We make small pneumatic components and supply a builder of assembly machines, who reopens our price every year.
He wants an air-driven angular two-jaw gripper to pick small parts from trays, many side by side.

1. Volume is 20,000 a year. The price is 24 euros delivered, falling 3% a year for three years.
2. Hold a 45 g part 20 mm ahead of the finger pivots at 0.5 MPa. With jaw friction of 0.2, the grip at rest must be at least twice what the weight needs.
3. Each finger opens at least 15° from parallel and closes at least 5° past it.
4. Run 180 full cycles a minute. Speed is set on the gripper with hand tools, and the setting stays.
5. Air is filtered and oil-free, 0.15 to 0.7 MPa, from a 5/2 valve. Proof pressure is 1.05 MPa. Work from -20 to 70 °C without regreasing.
6. Nothing may reach beyond 60 mm long, 34 mm wide with fingers open, or 18.5 mm thick. Mass is at most 50 g.
7. Fit his brackets and hoses, all threads M3, distances from the rear face:
 - both broad faces: two threads 16 mm apart, at 23 mm
 - one narrow side: two threads 11.4 mm apart, at 27 mm
 - other narrow side: two air ports 10.2 mm apart, at 19 mm
 - rear: two threads on an 18 × 12 mm diagonal, and a locating recess 11 H9, 1.5 mm deep.
8. Take his existing jaws: M2.5 screws 8.3 and 14 mm ahead of each pivot, from either face, with 10 mm between the finger faces when parallel.
9. His magnetic position switches slide in from the rear on either narrow side and report both end positions. They need a slot 5 mm wide, 3.8 mm at the mouth and 5.2 mm deep.
10. We can't grind bores under 3 mm, and two assemblers must build the whole volume.

**Design reasoning**

**What the grip and the price ask for**

1. **Loads.** The part weighs 0.045 × 9.81 = 0.44 N. Two jaws at a friction of 0.2 need 1.1 N each to hold it, so twice that is 2.2 N at 20 mm. The hardest case for motion is 0.15 MPa, where seal drag takes much of the force. The hardest for strength is 0.7 MPa, with 1.05 MPa as proof.

2. **Labour.** Two people at about 1,700 hours a year have 10 minutes for each gripper. So I want few different pieces, and joints that press or screw straight in.

**Turning one stroke into two swings**

3. **Arm of 7 mm.** The jaws need 10 mm between faces. With finger bars 4 mm thick, the pivots stand (10 + 4) / 2 = 7 mm off the centre line. A drive pin on the centre line then works on a 7 mm arm.

4. **The rod pulls to close.** Pushing would give more force, but the crank arms would then point outward. With the same 7 mm arm, the rod head would span 4 × 7 = 28 mm, 5 mm more than the whole body is wide. With inward arms, an 8 mm head runs in a 9 mm round recess.

5. **Bore 10 mm, rod 5.94 mm.** At 0.5 MPa the pull is 0.5 × π/4 × (10² - 5.94²) = 25.4 N, or 25.4 / 2 × 7 / 20 = 4.4 N at each jaw before friction. An 8 mm bore with this rod pulls 11.3 N and gives 2.0 N, which already falls short. A 12 mm bore needs a wider, heavier body for grip that nobody asked for.

6. **Forks and rollers, not links.** Links would add two pieces and two more pinned joints. Instead, each finger ends in a fork round its own 3 mm roller, and both rollers turn on one drive pin. They turn opposite ways, so one shared roller would scrub.

7. **Stroke 3.2 mm.** The least stroke is about 7 × (tan 15° + tan 5°) = 2.5 mm. I take 3.2 mm, with the fork's line 0.5 mm ahead of the pivot. That gives 16.5° out and 9.0° in.

8. **One finger drawing, used twice.** Each arm is 1.6 mm thick and starts 0.1 mm to one side of the middle plane. The second finger is the first turned half round the bore, and the arms pass with 0.2 mm between them. At 0.7 MPa a roller presses with 0.7 × 78.5 / 2 / cos 16.5° = 29 N. On 1.6 mm of line contact at 1.5 mm radius that is about 660 MPa, so fork and roller are both hardened.

9. **Pivots.** A bronze bush 6 mm long runs on a hardened 2.52 mm pin. The pin is 0.02 mm tight in both cheeks, and a set screw locks it.

**Cylinder, switches and mountings in one block**

10. **Extruded 6063 aluminium, 38.6 × 23 × 16.4 mm.** Extrusion forms the lipped switch slots with no machining, which serves the price. A casting could leak through its pores where the wall between air relief and switch slot is 0.9 mm. In steel the body alone would pass 50 g.

11. **Bore cut straight into the body.** A separate liner would add a piece and two seals. The bore is honed and hard anodised.

12. **Ends of stroke.** Two like urethane bumpers stop the piston. Each has three vents. Without them a seated bumper could leave air only the ring outside its 8.2 mm edge: 25.7 mm² × 0.15 MPa = 3.9 N, too little against the seals.

13. **Sensing.** A ring magnet on the piston passes 1.5 mm from the slot's floor. Rod and piston are 303 stainless, which hardly disturbs its field. A rubber washer takes up the magnet's thickness tolerance.

**Air and speed**

14. **One needle valve.** It sits in the passage to the rear chamber and throttles both strokes. To set the two speeds apart takes a needle valve for each port and a check valve beside each needle, which adds at least seven pieces and another machined chamber. The price decides for one.

15. **Passages without tubes.** One port opens through a 1 mm jet into the front of the bore. The other feeds a 1.6 mm gallery drilled from the rear and shut by a pressed ball. It leads to the valve, whose 1 mm seat runs on into the bore's rear end. Both jets lie 5.1 mm off the axis and would only graze the 10 mm bore, so they meet it in reliefs 10.8 mm across. The 10.5 mm piston seal goes in past the rear relief without touching a drilled edge.

16. **Needle.** Its taper is 2° a side and stays in the seat over all three turns, so every turn meters. A separate shoulder shuts the valve, so the taper can't wedge. A lock nut holds the setting.

**Making**

- Body: saw the extrusion, mill and drill, bore in one chucking, hone, hard anodise. The jets are drilled before the reliefs are cut, because they meet them at a tangent.
- Fingers: metal injection moulded in 420 stainless. At 40,000 a year a mould beats milling hub, offset arm and gusset from bar. Slides form the jaw faces flat and without draft. Forks are milled, jaw holes drilled and tapped, the finger hardened, then sides and bush seat ground.
- Rod, piston, cap, bushes and valve pieces: turned from bar.
- Rollers: turned and reamed in bearing steel, hardened, ground outside only. The 2.05 mm bore is below our grinding limit, so it keeps 0.03 mm of play on the pin.
- Pivot and drive pins: headed from wire, hardened and ground.
- Bumpers are moulded, the magnet washer and label die-cut, the magnet retainer stamped.
- Bought: seals, O-rings, magnet, circlip, set screws and ball.

**Assembly and service**

1. Press the ball into the gallery. Fold the greased rod seal into its groove, lips to the rear.
2. Lay both rollers in the head's slot, back the upper ear with a forked blade, and press in the drive pin. Without the blade the ear could close on the rollers.
3. Slide the rod in from the front. Add bumper and magnet retainer from the rear.
4. Dress the piston with seal, magnet, washer and bumper, and screw it on while a blade holds the head.
5. Fit the cap and circlip.
6. For each finger: press in the bush, slide the fork over its roller, press in the pivot pin, tighten the set screw.
7. Build the valve and screw it in. Cycle, leak-test, lock the needle, apply the label.

The circlip gives access to the piston seal. The rod seal also needs the fingers and rod out. The gripper itself has no cables. The two hoses and any switch cables need support from the machine.

**Check against the brief**

1. Price: not costed. The extruded body, single finger drawing, moulded fingers and single valve serve it. Before release it must be costed against 24 euros, and 24 × 0.97³ = 21.90 euros after three yearly cuts.
2. Grip: met by calculation. With 6 N of estimated seal drag, (25.4 - 6) / 2 × 7 / 20 = 3.4 N a jaw, about 3.1 times what the weight needs, where 2 is asked. Torque is least with the fingers near parallel; at other angles the jaw faces must be cut to meet the part squarely. Pivot friction is not counted.
3. Angles: met, 16.5° out for 15° and 9.0° in for 5°.
4. Rate: to be tested. At 50 mm/s, two strokes take 0.13 s of the 0.33 s cycle. That speed lies about a quarter turn from shut, so setting is sensitive, and seat tolerance shifts it. A screwdriver and a 4 mm spanner set it; whether the locked needle stays put in long running is to be tested.
5. Air: to be tested. At 0.15 MPa the pull is 7.6 N against an estimated 4 to 6 N of drag, the thinnest margin here, and cold grease will narrow it. At proof pressure the cap loads its circlip with 82 N; leakage and strength are to be tested. The grease is rated from -40 to 120 °C, but its life is to be tested.
6. Size: met, 52.9 mm long at worst, 30.4 mm wide over needle and open finger, 16.4 mm thick, within 60, 34 and 18.5 mm. Mass: about 44 g of the 50 g allowed, from the volumes drawn, to be weighed.
7. Mountings and ports: met, all M3. From the rear face, the broad-face pairs are 16 mm apart at 23 mm, the side pair 11.4 mm at 27 mm and the ports 10.2 mm at 19 mm. The rear pair is on 18 × 12 mm, the recess 11 H9 and 1.5 mm deep. Screws in the broad faces must stop within 5.7 mm or they enter the switch slot.
8. Jaws: met, M2.5 threads 8.3 and 14 mm ahead of each pivot, open to both faces, with 10 mm between the fingers.
9. Switches: the slot is met, 5 mm wide, 3.8 mm at the mouth and 5.2 mm deep; switching at both ends is to be tested.
10. Shop limits: no bore under 3 mm is ground. The 10 minutes are to be tested.

Still open, for the builder to answer: the grip goes when the air goes, the finger slot is open to dust, and both speeds change together. If he refuses them, they need a piloted check valve at the closing port, a cover over the slot, and a second needle valve with a check valve beside each needle.

design.py (build123d, millimetres) builds the pieces and their assembly, and ends with product, the parts list, where each made piece names the folder of its shop programs. Its other words: bodies: what moves as one, the first standing still; joins: how the copies of a body hold; joints: a tree, each at 0 in the pose drawn; after: joints that move first; holds_by: the pair that keeps a setting, or hand, or load; flexible: thin and springy; stops: copies that meet at the end of a range; loops: pins that close a linkage; order: each copy with the way it comes from, and how far; show: about six seconds of the product at work; comes_out: pulls right out; along: threaded on before the wire is fixed; yearly: how many are made in a year; spec: the ratings, loads, sizes and flows of such a product; drives: what moves each axis; tools: tool points with their payload; tolerances: datums, sizes and fits that matter, by piece.

FILE: design.py
"""Pneumatic angular gripper: 10 mm bore, double acting, with a needle valve and a magnetic piston."""

from math import asin, atan2, cos, degrees, hypot, pi, radians, sin, tan

from build123d import *


# Threads: diameter and pitch
M3, M3_PITCH = 3, 0.5
JAW_THREAD, JAW_PITCH = 2.5, 0.45
VALVE_THREAD, VALVE_PITCH = 4, 0.35
NEEDLE_THREAD, NEEDLE_PITCH = 2.5, 0.35
M3_CORE, M3_MOUTH = M3 - M3_PITCH, 3.5
VALVE_CORE = VALVE_THREAD - VALVE_PITCH
DRILL_ANGLE = 140
LEAD_IN = 0.3  # chamfer on spigots and bores
BREAK = 0.15  # broken edge on small turned pieces
SEAL_LEAD, SEAL_RAMP = 0.5, 0.25  # length and height of a ramp that a seal passes
PLAY = 0.05  # on the diameter of a running fit

# Body: an extrusion along x, from the front face (x = 0) to the rear
BODY_L, BODY_W, BODY_H = 38.6, 23, 16.4
BODY_CORNER, BODY_CHAMFER = 0.5, 0.25
BAND_FLOOR, BAND_TOP, BAND_DEPTH = 8.8, 9.8, 0.3
GROOVE_DEPTH, GROOVE_W, GROOVE_MOUTH = 5.2, 5, 3.8  # a position switch slides in from the rear
LIP_T, GROOVE_CORNER = 0.6, 0.3
SLOT_W, SLOT_DEPTH = 6.5, 7.4
PIVOT_X, PIVOT_Y, PIVOT_D, PIVOT_MOUTH = 2.8, 7, 2.5, 3.2
SET_SCREW_Z, SET_SCREW_L = 5.5, 3
SET_THREAD_DEPTH, SET_DRILL_DEPTH = 4.05, 4.8  # short of the pin's far side, which keeps its seat

FACE_HOLE_X, FACE_HOLE_PITCH = BODY_L - 23, 16
SIDE_HOLE_X, SIDE_HOLE_PITCH = BODY_L - 27, 11.4
REAR_HOLE_Y, REAR_HOLE_Z = 9, 6
MOUNT_THREAD_DEPTH, MOUNT_DRILL_DEPTH = 6, 7
REGISTER_D, REGISTER_DEPTH = 11, 1.5  # locating recess, 11 H9

# Cylinder
RECESS_D = 9
RECESS_DEPTH = 10.5
BORE_D, BORE_FLOOR_X = 10, 17.2  # honed
RELIEF_D, RELIEF_W = 10.8, 1.2  # each jet opens into a relief that is wider than the piston seal
RELIEF_RAMP_IN, RELIEF_RAMP_OUT = 1, 0.7  # lengths; the seal is squeezed into the bore on the longer
GUIDE_D = 6
ROD_GROOVE_X, ROD_GROOVE_W, ROD_GROOVE_D = 14, 2, 9  # for a 6 x 9 lip seal
CAP_SEAT_X = 35.2
UNDERCUT_D, UNDERCUT_W = 11.3, 0.4  # clears the corner of the cap's seat
CLIP_GROOVE_D, CLIP_GROOVE_W = 11.4, 1.1  # for a DIN 472 ring
CLIP_BACK_X = BODY_L - REGISTER_DEPTH

# Air ways: the upper M3 x 0.5 port closes the fingers, the lower one opens them through the needle valve
PORT_X, PORT_Z = BODY_L - 19, 5.1
PORT_THREAD_DEPTH, PORT_DRILL_DEPTH = 4.5, 6.5
JET_D, JET_DEPTH = 1, BODY_W / 2  # runs on from port and valve into the bore's reliefs; the needle's seat
GALLERY_Y = -5.8
GALLERY_D, GALLERY_DEPTH = 1.6, 18.6  # from the rear face through the valve to the lower port
BALL_D, BALL_SEAT_D, BALL_MOUTH, BALL_SUNK = 2, 1.9, 2.1, 0.1
BALL_SEAT_DEPTH = 1.7
VALVE_X = BODY_L - 6.5
VALVE_THREAD_DEPTH, VALVE_DRILL_DEPTH, VALVE_MOUTH = 5.95, 6.5, 4.3
VALVE_SEAL_D, VALVE_SEAL_DEPTH = 4.1, 1  # reamed for the housing's O-ring

# Finger: a bell crank about its origin, the bar along -x and the forked arm along +y
FINGER_L, FINGER_W, FINGER_T = 17, 4, 6.4
HUB_D, HUB_BLEND, FINGER_EDGE, TIP_CORNER = 6.4, 1, 0.25, 0.35
FINGER_DRAFT = 0.5  # on hub and tip; the two jaw faces are flat and square
SEAM_AT, SEAM_W, SEAM_DEPTH = 6, 0.2, 0.05  # from the pivot: the sunk seam at which the gripping face ends
JAW_HOLE_FIRST, JAW_HOLE_PITCH = 3, 5.7  # two M2.5 x 0.45 for the user's jaw
JAW_MOUTH_OUT, JAW_MOUTH_IN = 3, 2.7
ARM_GAP, ARM_T = 0.1, 1.6  # the arm lies beside the middle plane, so that two like fingers overlap
ARM_FRONT, ARM_L, ARM_CORNER = 3.3, 9, 1.5
GUSSET_TOP, GUSSET_ROOT, GUSSET_FOOT, GUSSET_BLEND = 4.9, 1.5, 4, 0.3
ARM_BACK = 2.3
ROLLER_D, ROLLER_BORE, ROLLER_L, ROLLER_CHAMFER = 3, 2.05, 1.85, 0.1  # one in each fork, as they turn opposite ways
FORK_OFFSET, FORK_W, FORK_ROOT = 0.5, ROLLER_D + PLAY, 6.5
BUSH_SEAT_D, BUSH_BORE, BUSH_L = 4, 2.55, 6
BUSH_D = BUSH_SEAT_D + 0.02  # press fit, which closes the bore by 0.015
PIVOT_PIN_L, PIN_CHAMFER = 16, 0.2
PIVOT_PIN_D = PIVOT_D + 0.02  # press fit in both cheeks

# Piston rod: along z from the drive pin to the rear
HEAD_D, HEAD_NOSE, HEAD_CHAMFER, HEAD_SLOT_W = 8, 2.6, 0.4, 3.8
HEAD_SLOT_END, HEAD_END = 4.5, 6.2
DRIVE_PIN_SEAT_D, DRIVE_PIN_L, DRIVE_PIN_MOUTH = 2, 7.8, 2.4
DRIVE_PIN_D = DRIVE_PIN_SEAT_D + 0.02  # press fit
ROD_D, ROD_SHOULDER = GUIDE_D - 0.06, 18.5  # ground; the guide's anodising takes 0.025 of the play
ROD_NECK_D, ROD_NECK_W = 5.6, 1.2  # the wheel's run-out behind the head
PILOT_D, PILOT_L, PILOT_PLAY = 4, 2, 0.03
STUD_L, STUD_RELIEF_D, STUD_RELIEF_W = 4.8, 2.3, 1.2

# Piston stack, from the front
BUMPER_D, BUMPER_BORE, BUMPER_T = 8.2, 5.6, 1.5  # one stretched over the rod, one over the piston's boss
VENTS, VENT_W, VENT_DEPTH = 3, 1, 0.25  # let the air under a seated bumper
RETAINER_D, RETAINER_BORE, RETAINER_T = 9, PILOT_D + 0.15, 1
WASHER_D, WASHER_BORE, WASHER_T = 8.5, 6, 1  # squeezed to 0.8 beside the magnet
MAGNET_D, MAGNET_BORE, MAGNET_T = 9.53, 6.35, 0.79  # 3/8 x 1/4 x 1/32 inch; thin, so that a switch trips only once
PISTON_HUB_D, PISTON_HUB_L = 6.2, 1.6
PISTON_D, PISTON_BACK, PISTON_L = BORE_D - 0.1, 8.3, 9.3  # the boss ends 0.5 inside its bumper
PISTON_GROOVE_AT, PISTON_GROOVE_W, PISTON_GROOVE_D = 5.3, 1.8, 6.5
PISTON_BOSS_D, DRIVER_SLOT_W, DRIVER_SLOT_DEPTH = 6, 1, 0.9
PISTON_PILOT_DEPTH, PISTON_THREAD_DEPTH, PISTON_DRILL_DEPTH = 1.3, 6.55, 7.35

# Running seals, drawn unsqueezed
PISTON_SEAL = (PISTON_GROOVE_D, 10.5, 1.4)  # two-way, of waisted section: bore, outside and width
ROD_SEAL = (GUIDE_D, ROD_GROOVE_D, 1.5, 0.25)  # U-ring: rod, groove, height and the flare of each lip

# Rear cap: along z from its inner face
CAP_SPIGOT_D, CAP_SPIGOT_L = BORE_D - 0.08, 2.7
CAP_FLANGE_T = 0.7  # pushed to its seat, it leaves the circlip 0.2 to spare; the air holds it on the circlip
CAP_GROOVE_AT, CAP_GROOVE_W, CAP_GROOVE_D = 0.7, 1.3, 8.4
CAP_RING = (8, 1)
CLIP_T, CLIP_BORE, CLIP_ECCENTRIC = 1, 9, 0.2
CLIP_LUG_D, CLIP_EYE_D, CLIP_EYE_R, CLIP_EYE_ANGLE = 2.6, 1.2, 4.3, 26
CLIP_CLOCK = -97

# Needle valve: along z, outward from the body's side face
HOUSING_AF, HOUSING_HEX_H, HOUSING_FOOT_D, HOUSING_CLOCK = 4.5, 1.7, 4.7, 50
HOUSING_SHANK_L, HOUSING_RELIEF_D, HOUSING_RELIEF_W = 5.4, 3.3, 1.1  # the relief is the O-ring's groove
HOUSING_RING = (3.2, 0.5)
GLAND_D, GLAND_DEPTH, GLAND_MOUTH, GLAND_LEAD_ANGLE = 2.8, 3.3, 3, 40
NUT_AF, NUT_H, NUT_CLOCK = 4, 1.5, 50
HEX_BEVEL, HEX_LAND, NEEDLE_MOUTH = 30, 0.05, 2.7
NEEDLE_OUT, NEEDLE_END_D, NEEDLE_END_L = 5.2, 1.9, 0.8
NEEDLE_SLOT_W, NEEDLE_SLOT_DEPTH = 0.5, 0.7
NEEDLE_RELIEF_D, NEEDLE_RELIEF_W = 2, 1.1
NEEDLE_GROOVE_AT, NEEDLE_GROOVE_W, NEEDLE_GROOVE_D = 2.8, 0.8, 1.8
NEEDLE_COLLAR_END, NEEDLE_NOSE_D = 4.1, 1.6
NEEDLE_SHOULDER = 60  # included angle of the cone that shuts the valve and stops the needle
NEEDLE_ROOT_D = JET_D - 0.03  # the taper's thick end, which just passes the anodised seat
NEEDLE_TAPER, NEEDLE_POINT_L = 2, 0.15  # degrees a side, and the chamfer that finds the seat
NEEDLE_DIP = 1.2  # length of taper in the seat when shut
NEEDLE_RING = (1.8, 0.6)
NEEDLE_TURNS = 3  # from wide open, as drawn, to shut

# Label
LABEL_X, LABEL_L, LABEL_W, LABEL_T, LABEL_CORNER = 17, 30, 8.4, 0.1, 1.8

# Air, in MPa
RATED_PRESSURE, TOP_PRESSURE, PROOF_PRESSURE = 0.5, 0.7, 1.05

UPWARD = (Align.CENTER, Align.CENTER, Align.MIN)
DOWNWARD = (Align.CENTER, Align.CENTER, Align.MAX)


def cone_length(d, angle=DRILL_ANGLE):
    """Length of a point of that included angle."""
    return d / 2 / tan(radians(angle / 2))


def finger_angle(pin_x):
    """Degrees that a finger stands out from parallel, with the drive pin at pin_x."""
    ahead = PIVOT_X - pin_x
    return degrees(atan2(ahead, PIVOT_Y) - asin(FORK_OFFSET / hypot(ahead, PIVOT_Y)))


# The piston stands forward on its bumper. Its stroke of 3.2 swings each finger from 16.5 degrees out to 9 in.
AXIS_Z = BODY_H / 2
RETAINER_X = BORE_FLOOR_X + BUMPER_T
PISTON_X = RETAINER_X + RETAINER_T
DRIVE_PIN_X = RETAINER_X - ROD_SHOULDER
REAR_BUMPER_X = PISTON_X + PISTON_BACK + BUMPER_T
CAP_X = CLIP_BACK_X - CLIP_T - CAP_FLANGE_T - CAP_SPIGOT_L
STROKE = round(CAP_X - REAR_BUMPER_X, 2)
OPEN_ANGLE = finger_angle(DRIVE_PIN_X)
GLAND_END = GLAND_DEPTH - HOUSING_SHANK_L
SEAT_DEPTH = VALVE_DRILL_DEPTH + cone_length(VALVE_CORE - JET_D)
NEEDLE_SEATS_AT = SEAT_DEPTH - NEEDLE_TURNS * NEEDLE_PITCH  # where the shoulder is as wide as its seat
NEEDLE_IN = NEEDLE_SEATS_AT + NEEDLE_DIP + NEEDLE_POINT_L

# Diameter and z of the needle's point, taper, shoulder and nose
NEEDLE_ROOT_AT = NEEDLE_SEATS_AT + cone_length(JET_D - NEEDLE_ROOT_D, NEEDLE_SHOULDER)
NEEDLE_NOSE_END = NEEDLE_SEATS_AT - cone_length(NEEDLE_NOSE_D - JET_D, NEEDLE_SHOULDER)
NEEDLE_TIP_D = NEEDLE_ROOT_D - 2 * (NEEDLE_IN - NEEDLE_POINT_L - NEEDLE_ROOT_AT) * tan(radians(NEEDLE_TAPER))
NEEDLE_NOSE = [(NEEDLE_TIP_D - 2 * NEEDLE_POINT_L, -NEEDLE_IN), (NEEDLE_TIP_D, NEEDLE_POINT_L - NEEDLE_IN),
               (NEEDLE_ROOT_D, -NEEDLE_ROOT_AT), (NEEDLE_NOSE_D, -NEEDLE_NOSE_END), (NEEDLE_NOSE_D, -NEEDLE_COLLAR_END)]

# Diameter and x of the bore's two reliefs, from the rear; the seal runs on the honed length between them
VALVE_RELIEF = [(BORE_D, VALVE_X + RELIEF_W / 2 + RELIEF_RAMP_OUT), (RELIEF_D, VALVE_X + RELIEF_W / 2),
                (RELIEF_D, VALVE_X - RELIEF_W / 2), (BORE_D, VALVE_X - RELIEF_W / 2 - RELIEF_RAMP_IN)]
FLOOR_RELIEF = [(BORE_D, PORT_X + RELIEF_W / 2 + RELIEF_RAMP_OUT), (RELIEF_D, PORT_X + RELIEF_W / 2), (RELIEF_D, BORE_FLOOR_X)]

# Hole centres on the body's faces
PIVOTS = [(PIVOT_X, side * PIVOT_Y) for side in (-1, 1)]
FACE_HOLES = [(FACE_HOLE_X, side * FACE_HOLE_PITCH / 2) for side in (-1, 1)]
SIDE_HOLES = [(SIDE_HOLE_X, BODY_W / 2, side * SIDE_HOLE_PITCH / 2) for side in (-1, 1)]
REAR_HOLES = [(BODY_L, side * REAR_HOLE_Y, -side * REAR_HOLE_Z) for side in (-1, 1)]
NEAR_SET_HOLE, FAR_SET_HOLE = [(PIVOT_X, side * BODY_W / 2, side * SET_SCREW_Z) for side in (-1, 1)]
OPEN_PORT, CLOSE_PORT = [(PORT_X, -BODY_W / 2, side * PORT_Z) for side in (-1, 1)]
VALVE_HOLE = (VALVE_X, -BODY_W / 2, -PORT_Z)
GALLERY_HOLE = (BODY_L, GALLERY_Y, -PORT_Z)
JAW_HOLES = [-FINGER_L + JAW_HOLE_FIRST + k * JAW_HOLE_PITCH for k in range(2)]
NEAR, FAR, REAR, TOP, BOTTOM = (0, -1, 0), (0, 1, 0), (1, 0, 0), (0, 0, 1), (0, 0, -1)


def facing(way, *points):
    """Places on a face that looks that way."""
    return Locations(*[Plane(point, z_dir=way).location for point in points])


def half_section(points, plane=Plane.XZ):
    """The sketch of a round piece, from (radius, z) corners."""
    with BuildSketch(plane) as section:
        with BuildLine():
            Polyline(*points, close=True)
        make_face()
    return section.sketch


def drilled(d, depth):
    """A blind hole that ends in the drill's point, at each current place."""
    Hole(d / 2, depth)
    with Locations((0, 0, -depth)):
        Cone(0, d / 2, cone_length(d), align=DOWNWARD, mode=Mode.SUBTRACT)


def chamfered_hole(d, mouth, depth):
    """A thread or reamed seat with a 90 degree lead-in, at each current place."""
    CounterSinkHole(d / 2, mouth / 2, depth, 90)


def body_section():
    """The extruded section: a block with a shallow band in each broad face and a lipped groove in each side."""
    side, top = BODY_W / 2, BODY_H / 2
    lip = [(side, GROOVE_MOUTH / 2), (side - LIP_T, GROOVE_MOUTH / 2),
           (side - LIP_T - (GROOVE_W - GROOVE_MOUTH) / 2, GROOVE_W / 2), (side - GROOVE_DEPTH, GROOVE_W / 2)]
    with BuildSketch() as section:
        RectangleRounded(BODY_W, BODY_H, BODY_CORNER)
        with PolarLocations(0, 2):
            Polygon((-BAND_FLOOR / 2, top - BAND_DEPTH), (BAND_FLOOR / 2, top - BAND_DEPTH),
                    (BAND_TOP / 2, top), (-BAND_TOP / 2, top), align=None, mode=Mode.SUBTRACT)
            Polygon(*lip, *[(y, -z) for y, z in reversed(lip)], align=None, mode=Mode.SUBTRACT)
        fillet(section.vertices().filter_by_position(Axis.Y, -SLOT_W / 2, SLOT_W / 2), GROOVE_CORNER)
    return section.sketch


def make_body():
    with BuildPart() as body:
        extrude(Plane.YZ * body_section(), BODY_L, dir=REAR)
        # Finger slot, and the broken edges of both ends
        Box(SLOT_DEPTH, BODY_W, SLOT_W, align=(Align.MIN, Align.CENTER, Align.CENTER), mode=Mode.SUBTRACT)
        ends = body.edges().group_by(Axis.X)
        chamfer(ends[0] + ends[-1], BODY_CHAMFER)
        # Recess for the rod head
        with facing((-1, 0, 0), (0, 0, 0)):
            chamfered_hole(RECESS_D, RECESS_D + 2 * LEAD_IN, RECESS_DEPTH)
        # Rod guide, bore with its reliefs, and cap seat
        revolve(half_section([
            (RECESS_DEPTH, 0), (RECESS_DEPTH, GUIDE_D / 2 + LEAD_IN), (RECESS_DEPTH + LEAD_IN, GUIDE_D / 2),
            (BORE_FLOOR_X, GUIDE_D / 2), *[(x, d / 2) for d, x in reversed(VALVE_RELIEF + FLOOR_RELIEF)],
            (CAP_SEAT_X - SEAL_LEAD, BORE_D / 2), (CAP_SEAT_X, BORE_D / 2 + SEAL_RAMP), (CAP_SEAT_X, REGISTER_D / 2),
            (BODY_L - BREAK, REGISTER_D / 2), (BODY_L, REGISTER_D / 2 + BREAK), (BODY_L, 0)], Plane.XY),
            Axis.X, mode=Mode.SUBTRACT)
        # Grooves for the rod seal, the cap's edge and the circlip
        with facing(REAR, (ROD_GROOVE_X, 0, 0)):
            Cylinder(ROD_GROOVE_D / 2, ROD_GROOVE_W, align=UPWARD, mode=Mode.SUBTRACT)
        with facing(REAR, (CAP_SEAT_X, 0, 0)):
            Cylinder(UNDERCUT_D / 2, UNDERCUT_W, align=UPWARD, mode=Mode.SUBTRACT)
        with facing(REAR, (CLIP_BACK_X, 0, 0)):
            Cylinder(CLIP_GROOVE_D / 2, CLIP_GROOVE_W, align=DOWNWARD, mode=Mode.SUBTRACT)
        # Pivot holes and mounting threads through both broad faces
        for way, z in ((TOP, BODY_H / 2), (BOTTOM, -BODY_H / 2)):
            with facing(way, *[(x, y, z) for x, y in PIVOTS]):
                chamfered_hole(PIVOT_D, PIVOT_MOUTH, BODY_H / 2)
            with facing(way, *[(x, y, z) for x, y in FACE_HOLES]):
                chamfered_hole(M3, M3_MOUTH, BODY_H / 2)
        # Mounting threads in the far side and the rear
        for way, holes in ((FAR, SIDE_HOLES), (REAR, REAR_HOLES)):
            with facing(way, *holes):
                chamfered_hole(M3, M3_MOUTH, MOUNT_THREAD_DEPTH)
                drilled(M3_CORE, MOUNT_DRILL_DEPTH)
        # Set screw threads, in diagonally opposite rails
        for way, hole in ((NEAR, NEAR_SET_HOLE), (FAR, FAR_SET_HOLE)):
            with facing(way, hole):
                chamfered_hole(M3, M3_MOUTH, SET_THREAD_DEPTH)
                drilled(M3_CORE, SET_DRILL_DEPTH)
        # Air ports
        with facing(NEAR, OPEN_PORT, CLOSE_PORT):
            chamfered_hole(M3, M3_MOUTH, PORT_THREAD_DEPTH)
            drilled(M3_CORE, PORT_DRILL_DEPTH)
        # Valve chamber, the two jets into the reliefs and the plugged gallery
        with facing(NEAR, VALVE_HOLE):
            chamfered_hole(VALVE_SEAL_D, VALVE_MOUTH, VALVE_SEAL_DEPTH)
            Hole(VALVE_THREAD / 2, VALVE_THREAD_DEPTH)
            drilled(VALVE_CORE, VALVE_DRILL_DEPTH)
        with facing(NEAR, CLOSE_PORT, VALVE_HOLE):
            drilled(JET_D, JET_DEPTH)
        with facing(REAR, GALLERY_HOLE):
            chamfered_hole(BALL_SEAT_D, BALL_MOUTH, BALL_SEAT_DEPTH)
            drilled(BALL_SEAT_D, BALL_SEAT_DEPTH)
            drilled(GALLERY_D, GALLERY_DEPTH)
    return body.part


def finger_blank(stock=0.0):
    """The moulded finger, with stock on its sides, in its bore and in its fork. Hub and tip part at the arm's
    inner face; a slide forms each jaw face, so that no parting line or draft lies under the user's jaw."""
    half = FINGER_T / 2 + stock
    parting = Plane.XY.offset(ARM_GAP)
    mouth = (FORK_W + 2 * LEAD_IN) * cos(radians(45))
    drafts = [(abs(z - ARM_GAP) * tan(radians(FINGER_DRAFT)), z) for z in (-half, ARM_GAP, half)]
    with BuildPart() as arm:
        # Inner arm with its gusset
        with BuildSketch(parting) as outline:
            Polygon((ARM_BACK, 0), (ARM_BACK, ARM_L), (-ARM_FRONT, ARM_L), (-ARM_FRONT, GUSSET_FOOT),
                    (-GUSSET_TOP, GUSSET_ROOT), (-GUSSET_TOP, 0), align=None)
            fillet(outline.vertices().filter_by_position(Axis.Y, HUB_D / 2, ARM_L), ARM_CORNER)
        extrude(amount=ARM_T)
        fillet(arm.edges().group_by(Axis.Z)[-1], FINGER_EDGE)
    with BuildPart() as blank:
        # Bar and hub
        extrude(half_section([(0, -half), *[(lean - FINGER_L, z) for lean, z in drafts], (0, half)]), FINGER_W / 2, both=True)
        revolve(half_section([(0, -half), *[(HUB_D / 2 - lean, z) for lean, z in drafts], (0, half)]), Axis.Z)
        upright = [edge for edge in blank.edges() if abs(edge.tangent_at().Z) > 0.9]
        fillet([edge for edge in upright if -HUB_D / 2 < edge.center().X < 0], HUB_BLEND)
        fillet([edge for edge in upright if edge.center().X < -FINGER_L / 2], TIP_CORNER)
        sides = blank.faces().sort_by(Axis.Z)
        fillet(sides[0].edges() + sides[-1].edges(), FINGER_EDGE)
        add(arm.part)
        fillet(blank.edges(Select.NEW), GUSSET_BLEND)
        # Seam across the gripping face, sunk so that the slide's flash stays below it
        with Locations((-SEAM_AT, FINGER_W / 2, 0)):
            Box(SEAM_W, 2 * SEAM_DEPTH, 2 * half, mode=Mode.SUBTRACT)
        # Fork for the roller, with a lead-in at its mouth
        with BuildSketch(parting):
            with Locations((-FORK_OFFSET, FORK_ROOT)):
                Rectangle(FORK_W - 2 * stock, ARM_L, align=(Align.CENTER, Align.MIN))
                Circle(FORK_W / 2 - stock)
            with Locations((-FORK_OFFSET, ARM_L)):
                Rectangle(mouth, mouth, rotation=45)
        extrude(amount=ARM_T, mode=Mode.SUBTRACT)
        # Seat of the pivot bush
        for way, z in ((TOP, half), (BOTTOM, -half)):
            with facing(way, (0, 0, z)):
                chamfered_hole(BUSH_SEAT_D - 2 * stock, BUSH_SEAT_D + 2 * (LEAD_IN + stock), half)
    return blank.part


def make_finger():
    with BuildPart() as finger:
        add(finger_blank())
        for way, y, mouth in ((NEAR, -FINGER_W / 2, JAW_MOUTH_OUT), (FAR, FINGER_W / 2, JAW_MOUTH_IN)):
            with facing(way, *[(x, y, 0) for x in JAW_HOLES]):
                chamfered_hole(JAW_THREAD, mouth, FINGER_W / 2)
    return finger.part


def sleeve(d, bore, length, edge, lead_in):
    with BuildPart() as ring:
        Cylinder(d / 2, length)
        chamfer(ring.edges().filter_by(GeomType.CIRCLE), edge)
        for way, z in ((TOP, length / 2), (BOTTOM, -length / 2)):
            with facing(way, (0, 0, z)):
                chamfered_hole(bore, bore + 2 * lead_in, length / 2)
    return ring.part


def make_pivot_bush():
    return sleeve(BUSH_D, BUSH_BORE, BUSH_L, BREAK, LEAD_IN)


def make_roller():
    return sleeve(ROLLER_D, ROLLER_BORE, ROLLER_L, ROLLER_CHAMFER, BREAK)


def plain_pin(d, length):
    with BuildPart() as pin:
        Cylinder(d / 2, length)
        chamfer(pin.edges().filter_by(GeomType.CIRCLE), PIN_CHAMFER)
    return pin.part


def make_pivot_pin():
    return plain_pin(PIVOT_PIN_D, PIVOT_PIN_L)


def make_drive_pin():
    return plain_pin(DRIVE_PIN_D, DRIVE_PIN_L)


def make_piston_rod():
    head, rod, pilot = HEAD_D / 2, ROD_D / 2, (PILOT_D - PILOT_PLAY) / 2
    stud = ROD_SHOULDER + PILOT_L
    with BuildPart() as piston_rod:
        # Head, then a neck, the sealing length, the piston's pilot and an M3 stud
        revolve(half_section([
            (0, -HEAD_NOSE), (head - HEAD_CHAMFER, -HEAD_NOSE), (head, HEAD_CHAMFER - HEAD_NOSE),
            (head, HEAD_END - LEAD_IN), (head - LEAD_IN, HEAD_END), (ROD_NECK_D / 2, HEAD_END),
            (ROD_NECK_D / 2, HEAD_END + ROD_NECK_W), (rod, HEAD_END + ROD_NECK_W),
            (rod, ROD_SHOULDER - SEAL_LEAD), (rod - SEAL_RAMP, ROD_SHOULDER), (pilot, ROD_SHOULDER),
            (pilot, stud - BREAK), (pilot - BREAK, stud), (STUD_RELIEF_D / 2, stud),
            (STUD_RELIEF_D / 2, stud + STUD_RELIEF_W), (M3 / 2, stud + STUD_RELIEF_W),
            (M3 / 2, stud + STUD_L - LEAD_IN), (M3 / 2 - LEAD_IN, stud + STUD_L), (0, stud + STUD_L)]), Axis.Z)
        # Slot for both finger arms
        with Locations((0, 0, HEAD_SLOT_END)):
            Box(2 * HEAD_D, HEAD_SLOT_W, HEAD_SLOT_END + HEAD_NOSE, align=DOWNWARD, mode=Mode.SUBTRACT)
        # Reamed seat of the drive pin
        with facing(FAR, (0, head, 0)):
            chamfered_hole(DRIVE_PIN_SEAT_D, DRIVE_PIN_MOUTH, 2 * HEAD_D)
    return piston_rod.part


def make_piston():
    hub, land, boss = PISTON_HUB_D / 2, PISTON_D / 2, PISTON_BOSS_D / 2
    groove_end = PISTON_GROOVE_AT + PISTON_GROOVE_W
    with BuildPart() as piston:
        # Hub for the magnet, two lands with the seal's groove, and the boss for the rear bumper
        revolve(half_section([
            (0, 0), (hub - LEAD_IN, 0), (hub, LEAD_IN), (hub, PISTON_HUB_L),
            (land - LEAD_IN, PISTON_HUB_L), (land, PISTON_HUB_L + LEAD_IN), (land, PISTON_GROOVE_AT),
            (PISTON_GROOVE_D / 2, PISTON_GROOVE_AT), (PISTON_GROOVE_D / 2, groove_end), (land, groove_end),
            (land, PISTON_BACK - SEAL_LEAD), (land - SEAL_RAMP, PISTON_BACK), (boss, PISTON_BACK),
            (boss, PISTON_L - BREAK), (boss - BREAK, PISTON_L), (0, PISTON_L)]), Axis.Z)
        # The thread is blind, so that no air passes along it
        with facing(BOTTOM, (0, 0, 0)):
            chamfered_hole(PILOT_D, PILOT_D + 2 * BREAK, PISTON_PILOT_DEPTH)
            Hole(M3 / 2, PISTON_THREAD_DEPTH)
            drilled(M3_CORE, PISTON_DRILL_DEPTH)
        with Locations((0, 0, PISTON_L)):
            Box(PISTON_D, DRIVER_SLOT_W, DRIVER_SLOT_DEPTH, align=DOWNWARD, mode=Mode.SUBTRACT)
    return piston.part


def flat_ring(d, bore, thickness):
    with BuildPart() as ring:
        with BuildSketch():
            Circle(d / 2)
            Circle(bore / 2, mode=Mode.SUBTRACT)
        extrude(amount=thickness)
    return ring.part


def make_magnet_retainer():
    return flat_ring(RETAINER_D, RETAINER_BORE, RETAINER_T)


def make_bumper():
    with BuildPart() as bumper:
        add(flat_ring(BUMPER_D, BUMPER_BORE, BUMPER_T))
        with PolarLocations(BUMPER_D / 2, VENTS, start_angle=180):
            Box(BUMPER_D / 2, VENT_W, VENT_DEPTH, align=UPWARD, mode=Mode.SUBTRACT)
    return bumper.part


def make_magnet_washer():
    return flat_ring(WASHER_D, WASHER_BORE, WASHER_T)


def make_magnet():
    with BuildPart() as magnet:
        add(flat_ring(MAGNET_D, MAGNET_BORE, MAGNET_T))
        chamfer(magnet.edges().filter_by(GeomType.CIRCLE), BREAK)
    return magnet.part


def make_rear_cap():
    spigot, flange = CAP_SPIGOT_D / 2, (REGISTER_D - PLAY) / 2
    groove_end, back = CAP_GROOVE_AT + CAP_GROOVE_W, CAP_SPIGOT_L + CAP_FLANGE_T
    with BuildPart() as cap:
        # Spigot with the O-ring's groove, and a flange between the body's shoulder and the circlip
        revolve(half_section([
            (0, 0), (spigot - LEAD_IN, 0), (spigot, LEAD_IN), (spigot, CAP_GROOVE_AT),
            (CAP_GROOVE_D / 2, CAP_GROOVE_AT), (CAP_GROOVE_D / 2, groove_end), (spigot, groove_end),
            (spigot, CAP_SPIGOT_L), (flange, CAP_SPIGOT_L), (flange, back - BREAK), (flange - BREAK, back),
            (0, back)]), Axis.Z)
    return cap.part


def hexagon(af, height, foot_d):
    """A hexagon on z = 0, its corners turned off at both ends; it stands on a face of foot_d."""
    drop = af / 4 * tan(radians(HEX_BEVEL))
    flat, past = af / 2 - HEX_LAND, 3 * af / 4 - HEX_LAND
    foot = [(foot_d / 2, 0), (past, (past - foot_d / 2) * tan(radians(HEX_BEVEL)))]
    with BuildPart() as blank:
        with BuildSketch():
            RegularPolygon(af / 2, 6, major_radius=False)
        extrude(amount=height)
        revolve(half_section([(0, 0), *foot, (past, height - drop), (flat, height), (0, height)]),
                Axis.Z, mode=Mode.INTERSECT)
    return blank.part


def make_needle_housing():
    shank, relief, end = VALVE_THREAD / 2, HOUSING_RELIEF_D / 2, -HOUSING_SHANK_L
    with BuildPart() as housing:
        add(hexagon(HOUSING_AF, HOUSING_HEX_H, HOUSING_FOOT_D))
        # M4 x 0.35 shank, with a groove under the hexagon
        revolve(half_section([
            (0, 0), (relief, 0), (relief, -HOUSING_RELIEF_W), (shank, -HOUSING_RELIEF_W),
            (shank, end + LEAD_IN), (shank - LEAD_IN, end), (0, end)]), Axis.Z)
        with facing(TOP, (0, 0, HOUSING_HEX_H)):
            chamfered_hole(NEEDLE_THREAD, NEEDLE_MOUTH, HOUSING_HEX_H + HOUSING_SHANK_L)
        # Gland for the needle's O-ring
        with facing(BOTTOM, (0, 0, end)):
            CounterSinkHole(GLAND_D / 2, GLAND_MOUTH / 2, GLAND_DEPTH, GLAND_LEAD_ANGLE)
    return housing.part


def make_lock_nut():
    with BuildPart() as nut:
        add(hexagon(NUT_AF, NUT_H, NUT_AF - 2 * HEX_LAND))
        with facing(BOTTOM, (0, 0, 0)):
            chamfered_hole(NEEDLE_THREAD, NEEDLE_MOUTH, NUT_H)
    return nut.part


def make_needle():
    end, stem, collar = NEEDLE_END_D / 2, NEEDLE_THREAD / 2, (GLAND_D - PLAY) / 2
    thread_top, thread_end = NEEDLE_OUT - NEEDLE_END_L, GLAND_END + NEEDLE_RELIEF_W
    groove_end = -NEEDLE_GROOVE_AT - NEEDLE_GROOVE_W
    with BuildPart() as needle:
        # Slotted end and thread, then a collar that keeps it captive, the O-ring's groove, shoulder and taper
        revolve(half_section([
            (0, NEEDLE_OUT), (end - BREAK, NEEDLE_OUT), (end, NEEDLE_OUT - BREAK), (end, thread_top),
            (stem, thread_top - (stem - end)), (stem, thread_end), (NEEDLE_RELIEF_D / 2, thread_end),
            (NEEDLE_RELIEF_D / 2, GLAND_END), (collar, GLAND_END), (collar, -NEEDLE_GROOVE_AT),
            (NEEDLE_GROOVE_D / 2, -NEEDLE_GROOVE_AT), (NEEDLE_GROOVE_D / 2, groove_end), (collar, groove_end),
            (collar, BREAK - NEEDLE_COLLAR_END), (collar - BREAK, -NEEDLE_COLLAR_END),
            *[(d / 2, z) for d, z in reversed(NEEDLE_NOSE)], (0, -NEEDLE_IN)]), Axis.Z)
        with Locations((0, 0, NEEDLE_OUT)):
            Box(NEEDLE_THREAD, NEEDLE_SLOT_W, NEEDLE_SLOT_DEPTH, align=DOWNWARD, mode=Mode.SUBTRACT)
    return needle.part


def make_label():
    with BuildPart() as label:
        with BuildSketch():
            RectangleRounded(LABEL_L, LABEL_W, LABEL_CORNER)
        extrude(amount=LABEL_T)
    return label.part


def make_set_screw():
    key, socket_depth = 1.5, 1.2
    with BuildPart() as screw:
        Cylinder(M3 / 2, SET_SCREW_L, align=DOWNWARD)
        chamfer(screw.edges().filter_by(GeomType.CIRCLE), LEAD_IN)
        with BuildSketch():
            RegularPolygon(key / 2, 6, major_radius=False)
        extrude(amount=-socket_depth, mode=Mode.SUBTRACT)
    return screw.part


def make_circlip():
    """DIN 472 ring, closed up as it sits in its groove, open toward +x."""
    reach = CLIP_GROOVE_D
    spread = reach * tan(radians(CLIP_EYE_ANGLE))
    with BuildPart() as circlip:
        with BuildSketch():
            Circle(CLIP_GROOVE_D / 2)
            with Locations((CLIP_ECCENTRIC, 0)):
                Circle(CLIP_BORE / 2, mode=Mode.SUBTRACT)
            Polygon((0, 0), (reach, -spread), (reach, spread), align=None, mode=Mode.SUBTRACT)
            eyes = PolarLocations(CLIP_EYE_R, 2, -CLIP_EYE_ANGLE, 4 * CLIP_EYE_ANGLE).locations
            with Locations(*eyes):
                Circle(CLIP_LUG_D / 2)
                Rectangle(CLIP_LUG_D, CLIP_LUG_D, align=(Align.MIN, Align.CENTER))
                Circle(CLIP_EYE_D / 2, mode=Mode.SUBTRACT)
            Circle(CLIP_GROOVE_D / 2, mode=Mode.INTERSECT)
        extrude(amount=CLIP_T)
    return circlip.part


def waisted_seal(bore, outside, width):
    """Two round beads joined by a thinner web."""
    bead = (outside - bore) / 10
    with BuildPart() as seal:
        with BuildSketch(Plane.XZ):
            with Locations((bore / 2 + bead, 0), (outside / 2 - bead, 0)):
                RectangleRounded(2 * bead, width, 0.9 * bead)
            with Locations(((bore + outside) / 4, 0)):
                Rectangle(3 * bead, width / 2)
        revolve(axis=Axis.Z)
    return seal.part


def lip_seal(rod, groove, height, flare):
    """A U-ring about its middle: the heel is clear of rod and groove, and the two lips open toward +z."""
    inner, outer, lip, heel = rod / 2, groove / 2, (groove - rod) / 6, height / 3
    middle, top = (inner + outer) / 2, height / 2
    with BuildPart() as seal:
        revolve(half_section([
            (inner + PLAY, -top), (outer - PLAY, -top), (outer - PLAY, heel - top), (outer + flare, top),
            (outer + flare - lip, top), (middle + lip / 4, heel - top + BREAK), (middle - lip / 4, heel - top + BREAK),
            (inner - flare + lip, top), (inner - flare, top), (inner + PLAY, heel - top)]), Axis.Z)
    return seal.part


def o_ring(bore, cord):
    with BuildPart() as ring:
        Torus((bore + cord) / 2, cord / 2)
    return ring.part


def make_piston_seal():
    return waisted_seal(*PISTON_SEAL)


def make_rod_seal():
    return lip_seal(*ROD_SEAL)


def make_cap_o_ring():
    return o_ring(*CAP_RING)


def make_housing_o_ring():
    return o_ring(*HOUSING_RING)


def make_needle_o_ring():
    return o_ring(*NEEDLE_RING)


def make_plug_ball():
    with BuildPart() as ball:
        Sphere(BALL_D / 2)
    return ball.part


def on_axis(x):
    """A place on the cylinder's axis, its z toward the rear and its y up."""
    return Plane((x, 0, AXIS_Z), x_dir=FAR, z_dir=REAR).location


def on_body(point, inward=0):
    """Where a point of the body lies in the product; inward: so far behind the needle side."""
    return [point[0], point[1] + inward, point[2] + AXIS_Z]

BODY_AT = Pos(0, 0, AXIS_Z)
HALVES = [BODY_AT * Rot(turn, 0, 0) for turn in (0, 180)]  # the far finger is the near one turned half round the bore
FINGERS_AT = [half * Pos(PIVOT_X, -PIVOT_Y) * Rot(0, 0, OPEN_ANGLE) for half in HALVES]
VALVE_AT = BODY_AT * Pos(VALVE_HOLE) * Rot(90, 0, 0)

if __name__ == "__main__":
    finger, pivot_bush, pivot_pin, set_screw = make_finger(), make_pivot_bush(), make_pivot_pin(), make_set_screw()
    roller, bumper = make_roller(), make_bumper()
    assembly = Compound(children=[
        BODY_AT * make_body(),  # Body-1
        *[place * finger for place in FINGERS_AT],  # Finger
        *[place * pivot_bush for place in FINGERS_AT],  # Pivot bush
        *[BODY_AT * Pos(x, y) * pivot_pin for x, y in PIVOTS],  # Pivot pin
        *[half * Pos(PIVOT_X, -PIVOT_Y - PIVOT_PIN_D / 2 - SET_SCREW_L, -SET_SCREW_Z) * Rot(90, 0, 0) * set_screw
          for half in HALVES],  # Set screw
        on_axis(DRIVE_PIN_X) * make_piston_rod(),  # Piston rod-1
        Pos(DRIVE_PIN_X, 0, AXIS_Z) * make_drive_pin(),  # Drive pin-1
        *[half * Pos(DRIVE_PIN_X, 0, HEAD_SLOT_W / 4) * roller for half in HALVES],  # Roller
        on_axis(ROD_GROOVE_X + ROD_GROOVE_W / 2) * make_rod_seal(),  # Rod seal-1
        on_axis(BORE_FLOOR_X) * bumper,  # Bumper-1
        on_axis(REAR_BUMPER_X) * Rot(180, 0, 0) * bumper,  # Bumper-2
        on_axis(RETAINER_X) * make_magnet_retainer(),  # Magnet retainer-1
        on_axis(PISTON_X) * make_magnet_washer(),  # Magnet washer-1
        on_axis(PISTON_X + PISTON_HUB_L - MAGNET_T) * make_magnet(),  # Magnet-1
        on_axis(PISTON_X) * make_piston(),  # Piston-1
        on_axis(PISTON_X + PISTON_GROOVE_AT + PISTON_GROOVE_W / 2) * make_piston_seal(),  # Piston seal-1
        on_axis(CAP_X) * make_rear_cap(),  # Rear cap-1
        on_axis(CAP_X + CAP_GROOVE_AT + CAP_GROOVE_W / 2) * make_cap_o_ring(),  # Cap O-ring-1
        on_axis(CLIP_BACK_X - CLIP_T) * Rot(0, 0, CLIP_CLOCK) * make_circlip(),  # Circlip-1
        BODY_AT * Pos(GALLERY_HOLE) * Pos(-BALL_SUNK - BALL_D / 2, 0) * make_plug_ball(),  # Plug ball-1
        VALVE_AT * Rot(0, 0, HOUSING_CLOCK) * make_needle_housing(),  # Needle housing-1
        VALVE_AT * Pos(0, 0, -VALVE_SEAL_DEPTH / 2) * make_housing_o_ring(),  # Housing O-ring-1
        VALVE_AT * make_needle(),  # Needle-1
        VALVE_AT * Pos(0, 0, -NEEDLE_GROOVE_AT - NEEDLE_GROOVE_W / 2) * make_needle_o_ring(),  # Needle O-ring-1
        VALVE_AT * Pos(0, 0, HOUSING_HEX_H) * Rot(0, 0, NUT_CLOCK) * make_lock_nut(),  # Lock nut-1
        Pos(LABEL_X, 0, BODY_H - BAND_DEPTH) * make_label(),  # Label-1
    ])


def thread(male, d, pitch, start, end):
    return {"male": male, "d": d, "pitch": pitch, "from": list(start), "to": list(end)}


GRIP_ARM = 20  # from the pivot to the point at which the payload is rated
GRIP_POINT = list((FINGERS_AT[0] * Pos(-GRIP_ARM, FINGER_W / 2)).position)
OPENING_TORQUE_AT_TOP = 0.206  # N m at each finger, at 0.7 MPa
# At 0.5 MPa, before friction, the piston pulls with 25 N and pushes with 39 N: at each finger
# 0.089 N m closing, when parallel, and 0.15 N m opening, at 15 degrees out.
CLOSING_AREA = pi / 4 * (BORE_D**2 - ROD_D**2)
CLOSING_TORQUE = RATED_PRESSURE * CLOSING_AREA / 2 * PIVOT_Y
SWING = OPEN_ANGLE - finger_angle(DRIVE_PIN_X + STROKE)
FORK_WAYS = [[-sin(radians(OPEN_ANGLE)), side * cos(radians(OPEN_ANGLE)), 0] for side in (1, -1)]
SIDE_ENTRY, FORK_ENTRY = 12, 3.5  # a finger goes in from the side, then along its fork over the roller
FINGER_PATHS = [[[-FORK_ENTRY * v for v in way], [SIDE_ENTRY * v for v in side]] for way, side in zip(FORK_WAYS, (NEAR, FAR))]
GREASE = "lithium-soap grease for pneumatics, NLGI 2, fit for NBR, -40 to 120 C"
NEEDLE_SHUT = 360 * NEEDLE_TURNS
NUT_OFF = round(360 * (NEEDLE_OUT - HOUSING_HEX_H) / NEEDLE_PITCH)

product = {
    "name": "Pneumatic angular gripper, 10 mm bore",
    "yearly": 20000,
    "pieces": {
        "Body": {"folder": "body", "material": "aluminium 6063-T6", "finish": "anodised aluminium",
                 "threads": [thread(False, VALVE_THREAD, VALVE_PITCH, (VALVE_X, VALVE_SEAL_DEPTH - BODY_W / 2, -PORT_Z),
                                    (VALVE_X, VALVE_THREAD_DEPTH - BODY_W / 2, -PORT_Z))]},
        "Finger": {"folder": "finger", "material": "stainless steel 420", "finish": "#a59d9b matt stainless steel"},
        "Pivot bush": {"folder": "pivot_bush", "material": "phosphor bronze", "finish": "bronze"},
        "Pivot pin": {"folder": "pivot_pin", "material": "stainless steel 420", "finish": "stainless steel"},
        "Drive pin": {"folder": "drive_pin", "material": "bearing steel 100Cr6", "finish": "steel"},
        "Roller": {"folder": "roller", "material": "bearing steel 100Cr6", "finish": "steel"},
        "Piston rod": {"folder": "piston_rod", "material": "stainless steel 303", "finish": "#a39a94 stainless steel",
                       "threads": [thread(True, M3, M3_PITCH, (0, 0, ROD_SHOULDER + PILOT_L + STUD_RELIEF_W),
                                          (0, 0, ROD_SHOULDER + PILOT_L + STUD_L))]},
        "Piston": {"folder": "piston", "material": "stainless steel 303", "finish": "stainless steel",
                   "threads": [thread(False, M3, M3_PITCH, (0, 0, PISTON_PILOT_DEPTH), (0, 0, PISTON_THREAD_DEPTH))]},
        "Magnet retainer": {"folder": "magnet_retainer", "material": "aluminium 5052-H32", "finish": "aluminium"},
        "Magnet washer": {"folder": "magnet_washer", "material": "rubber NBR", "finish": "black rubber"},
        "Bumper": {"folder": "bumper", "material": "TPU", "finish": "#d9b45a plastic"},
        "Rear cap": {"folder": "rear_cap", "material": "aluminium 6061-T6", "finish": "anodised aluminium"},
        "Needle housing": {"folder": "needle_housing", "material": "brass C360", "finish": "nickel",
                           "threads": [thread(True, VALVE_THREAD, VALVE_PITCH, (0, 0, -HOUSING_RELIEF_W),
                                              (0, 0, -HOUSING_SHANK_L)),
                                       thread(False, NEEDLE_THREAD, NEEDLE_PITCH, (0, 0, HOUSING_HEX_H),
                                              (0, 0, GLAND_END))]},
        "Needle": {"folder": "needle", "material": "brass C360", "finish": "nickel",
                   "threads": [thread(True, NEEDLE_THREAD, NEEDLE_PITCH, (0, 0, NEEDLE_OUT - NEEDLE_END_L),
                                      (0, 0, GLAND_END + NEEDLE_RELIEF_W))]},
        "Lock nut": {"folder": "lock_nut", "material": "brass C360", "finish": "nickel",
                     "threads": [thread(False, NEEDLE_THREAD, NEEDLE_PITCH, (0, 0, NUT_H), (0, 0, 0))]},
        "Label": {"folder": "label", "material": "PET", "finish": "#e2e2ec plastic"},
        "Set screw": {"bought": "ISO4026 M3x3", "finish": "nickel"},
        "Magnet": {"bought": "ring magnet 9.53 x 6.35 x 0.79, NdFeB N35, axially magnetised", "material": "NdFeB",
                   "finish": "nickel", "grams": 0.2},
        "Piston seal": {"bought": "two-way pneumatic piston seal 10 x 6.5 x 1.4, NBR", "material": "rubber NBR",
                        "finish": "black rubber"},
        "Rod seal": {"bought": "pneumatic rod lip seal (U-ring) 6 x 9 x 1.5, NBR", "material": "rubber NBR",
                     "finish": "black rubber"},
        "Cap O-ring": {"bought": "ORING 8x1", "material": "rubber NBR"},
        "Housing O-ring": {"bought": "ORING 3.2x0.5", "material": "rubber NBR"},
        "Needle O-ring": {"bought": "ORING 1.8x0.6", "material": "rubber NBR"},
        "Circlip": {"bought": "internal circlip DIN 472 11 x 1", "material": "spring steel",
                    "finish": "#6f6a66 phosphated steel", "flexible": True},
        "Plug ball": {"bought": "BALL 2", "material": "stainless steel 420"},
    },
    "bodies": {
        "body": ["Body-1"],
        "piston": ["Piston rod-1", "Drive pin-1", "Bumper-1", "Magnet retainer-1", "Magnet washer-1", "Magnet-1",
                   "Piston-1", "Piston seal-1", "Bumper-2"],
        "near roller": ["Roller-1"],
        "far roller": ["Roller-2"],
        "near finger": ["Finger-1", "Pivot bush-1"],
        "far finger": ["Finger-2", "Pivot bush-2"],
        "needle": ["Needle-1", "Needle O-ring-1"],
        "lock nut": ["Lock nut-1"],
    },
    "joins": [
        ["Pivot bush-1", "Finger-1", "press"],
        ["Pivot bush-2", "Finger-2", "press"],
        ["Drive pin-1", "Piston rod-1", "press"],
        ["Pivot pin-1", "Body-1", "press"],
        ["Pivot pin-2", "Body-1", "press"],
        ["Bumper-1", "Piston rod-1", "press"],  # each grips by its own stretch
        ["Bumper-2", "Piston-1", "press"],
        ["Plug ball-1", "Body-1", "press"],
        ["Circlip-1", "Body-1", "snap"],  # closed with pliers and let into its groove
        # Screwed, with a removable threadlocker in the thread
        ["Piston-1", "Piston rod-1", "glue"],  # 0.2 N m
        ["Needle housing-1", "Body-1", "glue"],  # 0.2 N m
        ["Set screw-1", "Body-1", "glue"],  # 0.2 N m
        ["Set screw-2", "Body-1", "glue"],
        ["Label-1", "Body-1", "glue"],  # self-adhesive
    ],
    "joints": [
        {"name": "piston", "type": "slide", "on": "body", "moves": "piston", "at": [PISTON_X, 0, AXIS_Z],
         "axis": REAR, "range": [0, STROKE]},
        {"name": "near finger", "type": "hinge", "on": "body", "moves": "near finger",
         "at": [*PIVOTS[0], AXIS_Z], "axis": BOTTOM, "range": [0, SWING]},
        {"name": "far finger", "type": "hinge", "on": "body", "moves": "far finger",
         "at": [*PIVOTS[1], AXIS_Z], "axis": TOP, "range": [0, SWING]},
        *[{"name": name, "type": "hinge", "on": "piston", "moves": name, "at": [DRIVE_PIN_X, 0, AXIS_Z], "axis": TOP}
          for name in ("near roller", "far roller")],  # they turn freely on the drive pin
        {"name": "needle", "type": "screw", "on": "body", "moves": "needle", "at": on_body(VALVE_HOLE), "axis": FAR,
         "pitch": NEEDLE_PITCH, "range": [0, NEEDLE_SHUT], "after": {"lock nut": NEEDLE_SHUT},
         "holds_by": ["Lock nut-1", "Needle housing-1"]},  # the nut jams on the housing's outer face
        {"name": "lock nut", "type": "screw", "on": "needle", "moves": "lock nut", "at": on_body(VALVE_HOLE),
         "axis": NEAR, "pitch": NEEDLE_PITCH, "range": [0, NUT_OFF], "comes_out": True},
    ],
    "loops": [{"between": [f"{side} finger", f"{side} roller"], "type": "slot", "at": [DRIVE_PIN_X, 0, AXIS_Z], "axis": TOP,
               "along": way} for side, way in zip(("near", "far"), FORK_WAYS)],
    "stops": [
        {"joint": "piston", "at": 0, "between": ["Bumper-1", "Body-1"]},
        {"joint": "piston", "at": STROKE, "between": ["Bumper-2", "Rear cap-1"]},
        {"joint": "needle", "at": 0, "between": ["Needle-1", "Needle housing-1"]},
        {"joint": "needle", "at": NEEDLE_SHUT, "between": ["Needle-1", "Body-1"]},
        {"joint": "lock nut", "at": 0, "between": ["Lock nut-1", "Needle housing-1"]},
    ],
    # The drive is rated by its weaker, closing stroke. Greased, the two running seals drag with 4 to 6 N,
    # against 7.6 N of pull at 0.15 MPa. The needle gives the speed at about a quarter of a turn open.
    # Supply: filtered air, without oil, at 0.15 to 0.7 MPa from the host's 5/2 valve to the two ports. There are no
    # electrics: position switches are accessories that slide into the side grooves, and the stop circuit is the host's.
    "drives": [{"joint": "piston", "by": ["Body-1", "Piston-1"], "rated": round(RATED_PRESSURE * CLOSING_AREA),
                "peak": int(TOP_PRESSURE * CLOSING_AREA), "speed": 50, "brake": False}],
    "tools": [{"on": "Finger-1", "at": GRIP_POINT, "payload_kg": 0.045}],
    # Seals and sliding faces are greased for life as they go in, at the steps that say so.
    "order": [
        {"put": ["Body-1"]},
        {"put": ["Plug ball-1"], "from": REAR, "travel": 5},
        {"put": ["Rod seal-1"], "from": REAR, "travel": 26, "grease": GREASE},  # folded in, lips to the rear
        {"group": "rod", "steps": [
            {"put": ["Piston rod-1"]},
            {"put": ["Roller-2"], "from": [-1, 0, 0], "travel": 6, "grease": GREASE},  # lies on the slot's lower flank
            {"put": ["Roller-1"], "from": [-1, 0, 0], "travel": 6, "grease": GREASE},  # lies on the first
            # A forked blade fills the slot round the rollers and backs the upper ear, so that the press can't close it on them
            {"put": ["Drive pin-1"], "from": TOP, "travel": 10}]},
        {"put": ["@rod"], "from": [-1, 0, 0], "travel": 30, "grease": GREASE},  # a film on guide and sealing length
        {"put": ["Bumper-1"], "from": REAR, "travel": 22},
        {"put": ["Magnet retainer-1"], "from": REAR, "travel": 22},
        {"group": "piston", "steps": [
            {"put": ["Piston-1"]},
            {"put": ["Piston seal-1"], "from": REAR, "travel": 6},
            {"put": ["Magnet-1"], "from": [-1, 0, 0], "travel": 5},
            {"put": ["Magnet washer-1"], "from": [-1, 0, 0], "travel": 3},
            {"put": ["Bumper-2"], "from": REAR, "travel": 3}]},
        # The bore is wiped with grease and the seal's waist filled; a blade in the head's slot holds the rod
        {"put": ["@piston"], "from": REAR, "travel": 20, "grease": GREASE},
        {"group": "cap", "steps": [
            {"put": ["Rear cap-1"]},
            {"put": ["Cap O-ring-1"], "from": [-1, 0, 0], "travel": 4, "grease": GREASE}]},
        {"put": ["@cap"], "from": REAR, "travel": 8},
        {"put": ["Circlip-1"], "from": REAR, "travel": 4},
        # One finger at a time, greased in bush and fork and on its sides: one arm holds it by the bar while the other
        # presses its pin in to depth, and the pin stays there by its fit until the set screw locks it
        *[step for k, path, side in zip((1, 2), FINGER_PATHS, (NEAR, FAR)) for step in (
            {"group": f"finger {k}", "steps": [
                {"put": [f"Finger-{k}"]},
                {"put": [f"Pivot bush-{k}"], "from": TOP, "travel": 8}]},
            {"put": [f"@finger {k}"], "path": path, "grease": GREASE},
            {"put": [f"Pivot pin-{k}"], "from": TOP, "travel": 18},
            {"put": [f"Set screw-{k}"], "from": side, "travel": 5})],
        {"group": "needle", "steps": [
            {"put": ["Needle-1"]},
            {"put": ["Needle O-ring-1"], "from": FAR, "travel": 7, "grease": GREASE}]},
        {"group": "valve", "steps": [
            {"put": ["Needle housing-1"]},
            {"put": ["Housing O-ring-1"], "from": FAR, "travel": 6, "grease": GREASE},
            {"put": ["@needle"], "from": FAR, "travel": 12},
            {"put": ["Lock nut-1"], "from": NEAR, "travel": 5}]},
        {"put": ["@valve"], "from": NEAR, "travel": 9},
        {"put": ["Label-1"], "from": TOP, "travel": 3},
    ],
    "show": [
        {"move": {"piston": STROKE}, "seconds": 1.2},
        {"move": {"piston": 0}, "seconds": 1.2},
        {"move": {"piston": STROKE}, "seconds": 0.6},
        {"move": {"piston": STROKE}, "seconds": 0.8},
        {"move": {"piston": 0}, "seconds": 0.6},
        *[{"move": {"piston": at}, "seconds": 0.4} for at in (STROKE, 0, STROKE, 0)],
    ],
    # The needle's seat, as drilled
    "tolerances": {"Body": {"features": [{"at": [VALVE_X, SEAT_DEPTH + NEEDLE_DIP / 2 - BODY_W / 2, -PORT_Z],
                                          "d": JET_D, "size": "H9"}]}},
    "spec": {
        "grams": 40,
        "size": [None, None, BODY_H],
        "mates": [["Body-1", "M3"], ["Body-1", "holes 16"], ["Finger-1", "M2.5"], ["Finger-2", "M2.5"]],
        "work": [{"drive": "piston", "by": "fluid", "out": name, "travel": round(SWING, 1), "newtons": int(CLOSING_TORQUE),
                  "rated": round(RATED_PRESSURE * CLOSING_AREA)} for name in ("near finger", "far finger")],
        "loads": [{"in": "Body-1", "bar": 10 * PROOF_PRESSURE},
                  *[{"joint": name, "newton_metres": OPENING_TORQUE_AT_TOP} for name in ("near finger", "far finger")]],
        "flows": [
            {"of": "air", "bar": 10 * TOP_PRESSURE, "in": on_body(CLOSE_PORT, 1),
             "out": on_body((BORE_FLOOR_X + BUMPER_T / 2, 0, -(BORE_D + BUMPER_D) / 4))},
            {"of": "air", "bar": 10 * TOP_PRESSURE, "in": on_body(OPEN_PORT, 1),
             "out": on_body((CAP_X - STROKE / 2, 0, 0)),
             "open": {"needle": 0}, "shut": {"needle": NEEDLE_SHUT, "lock nut": NEEDLE_SHUT}},
        ],
    },
}
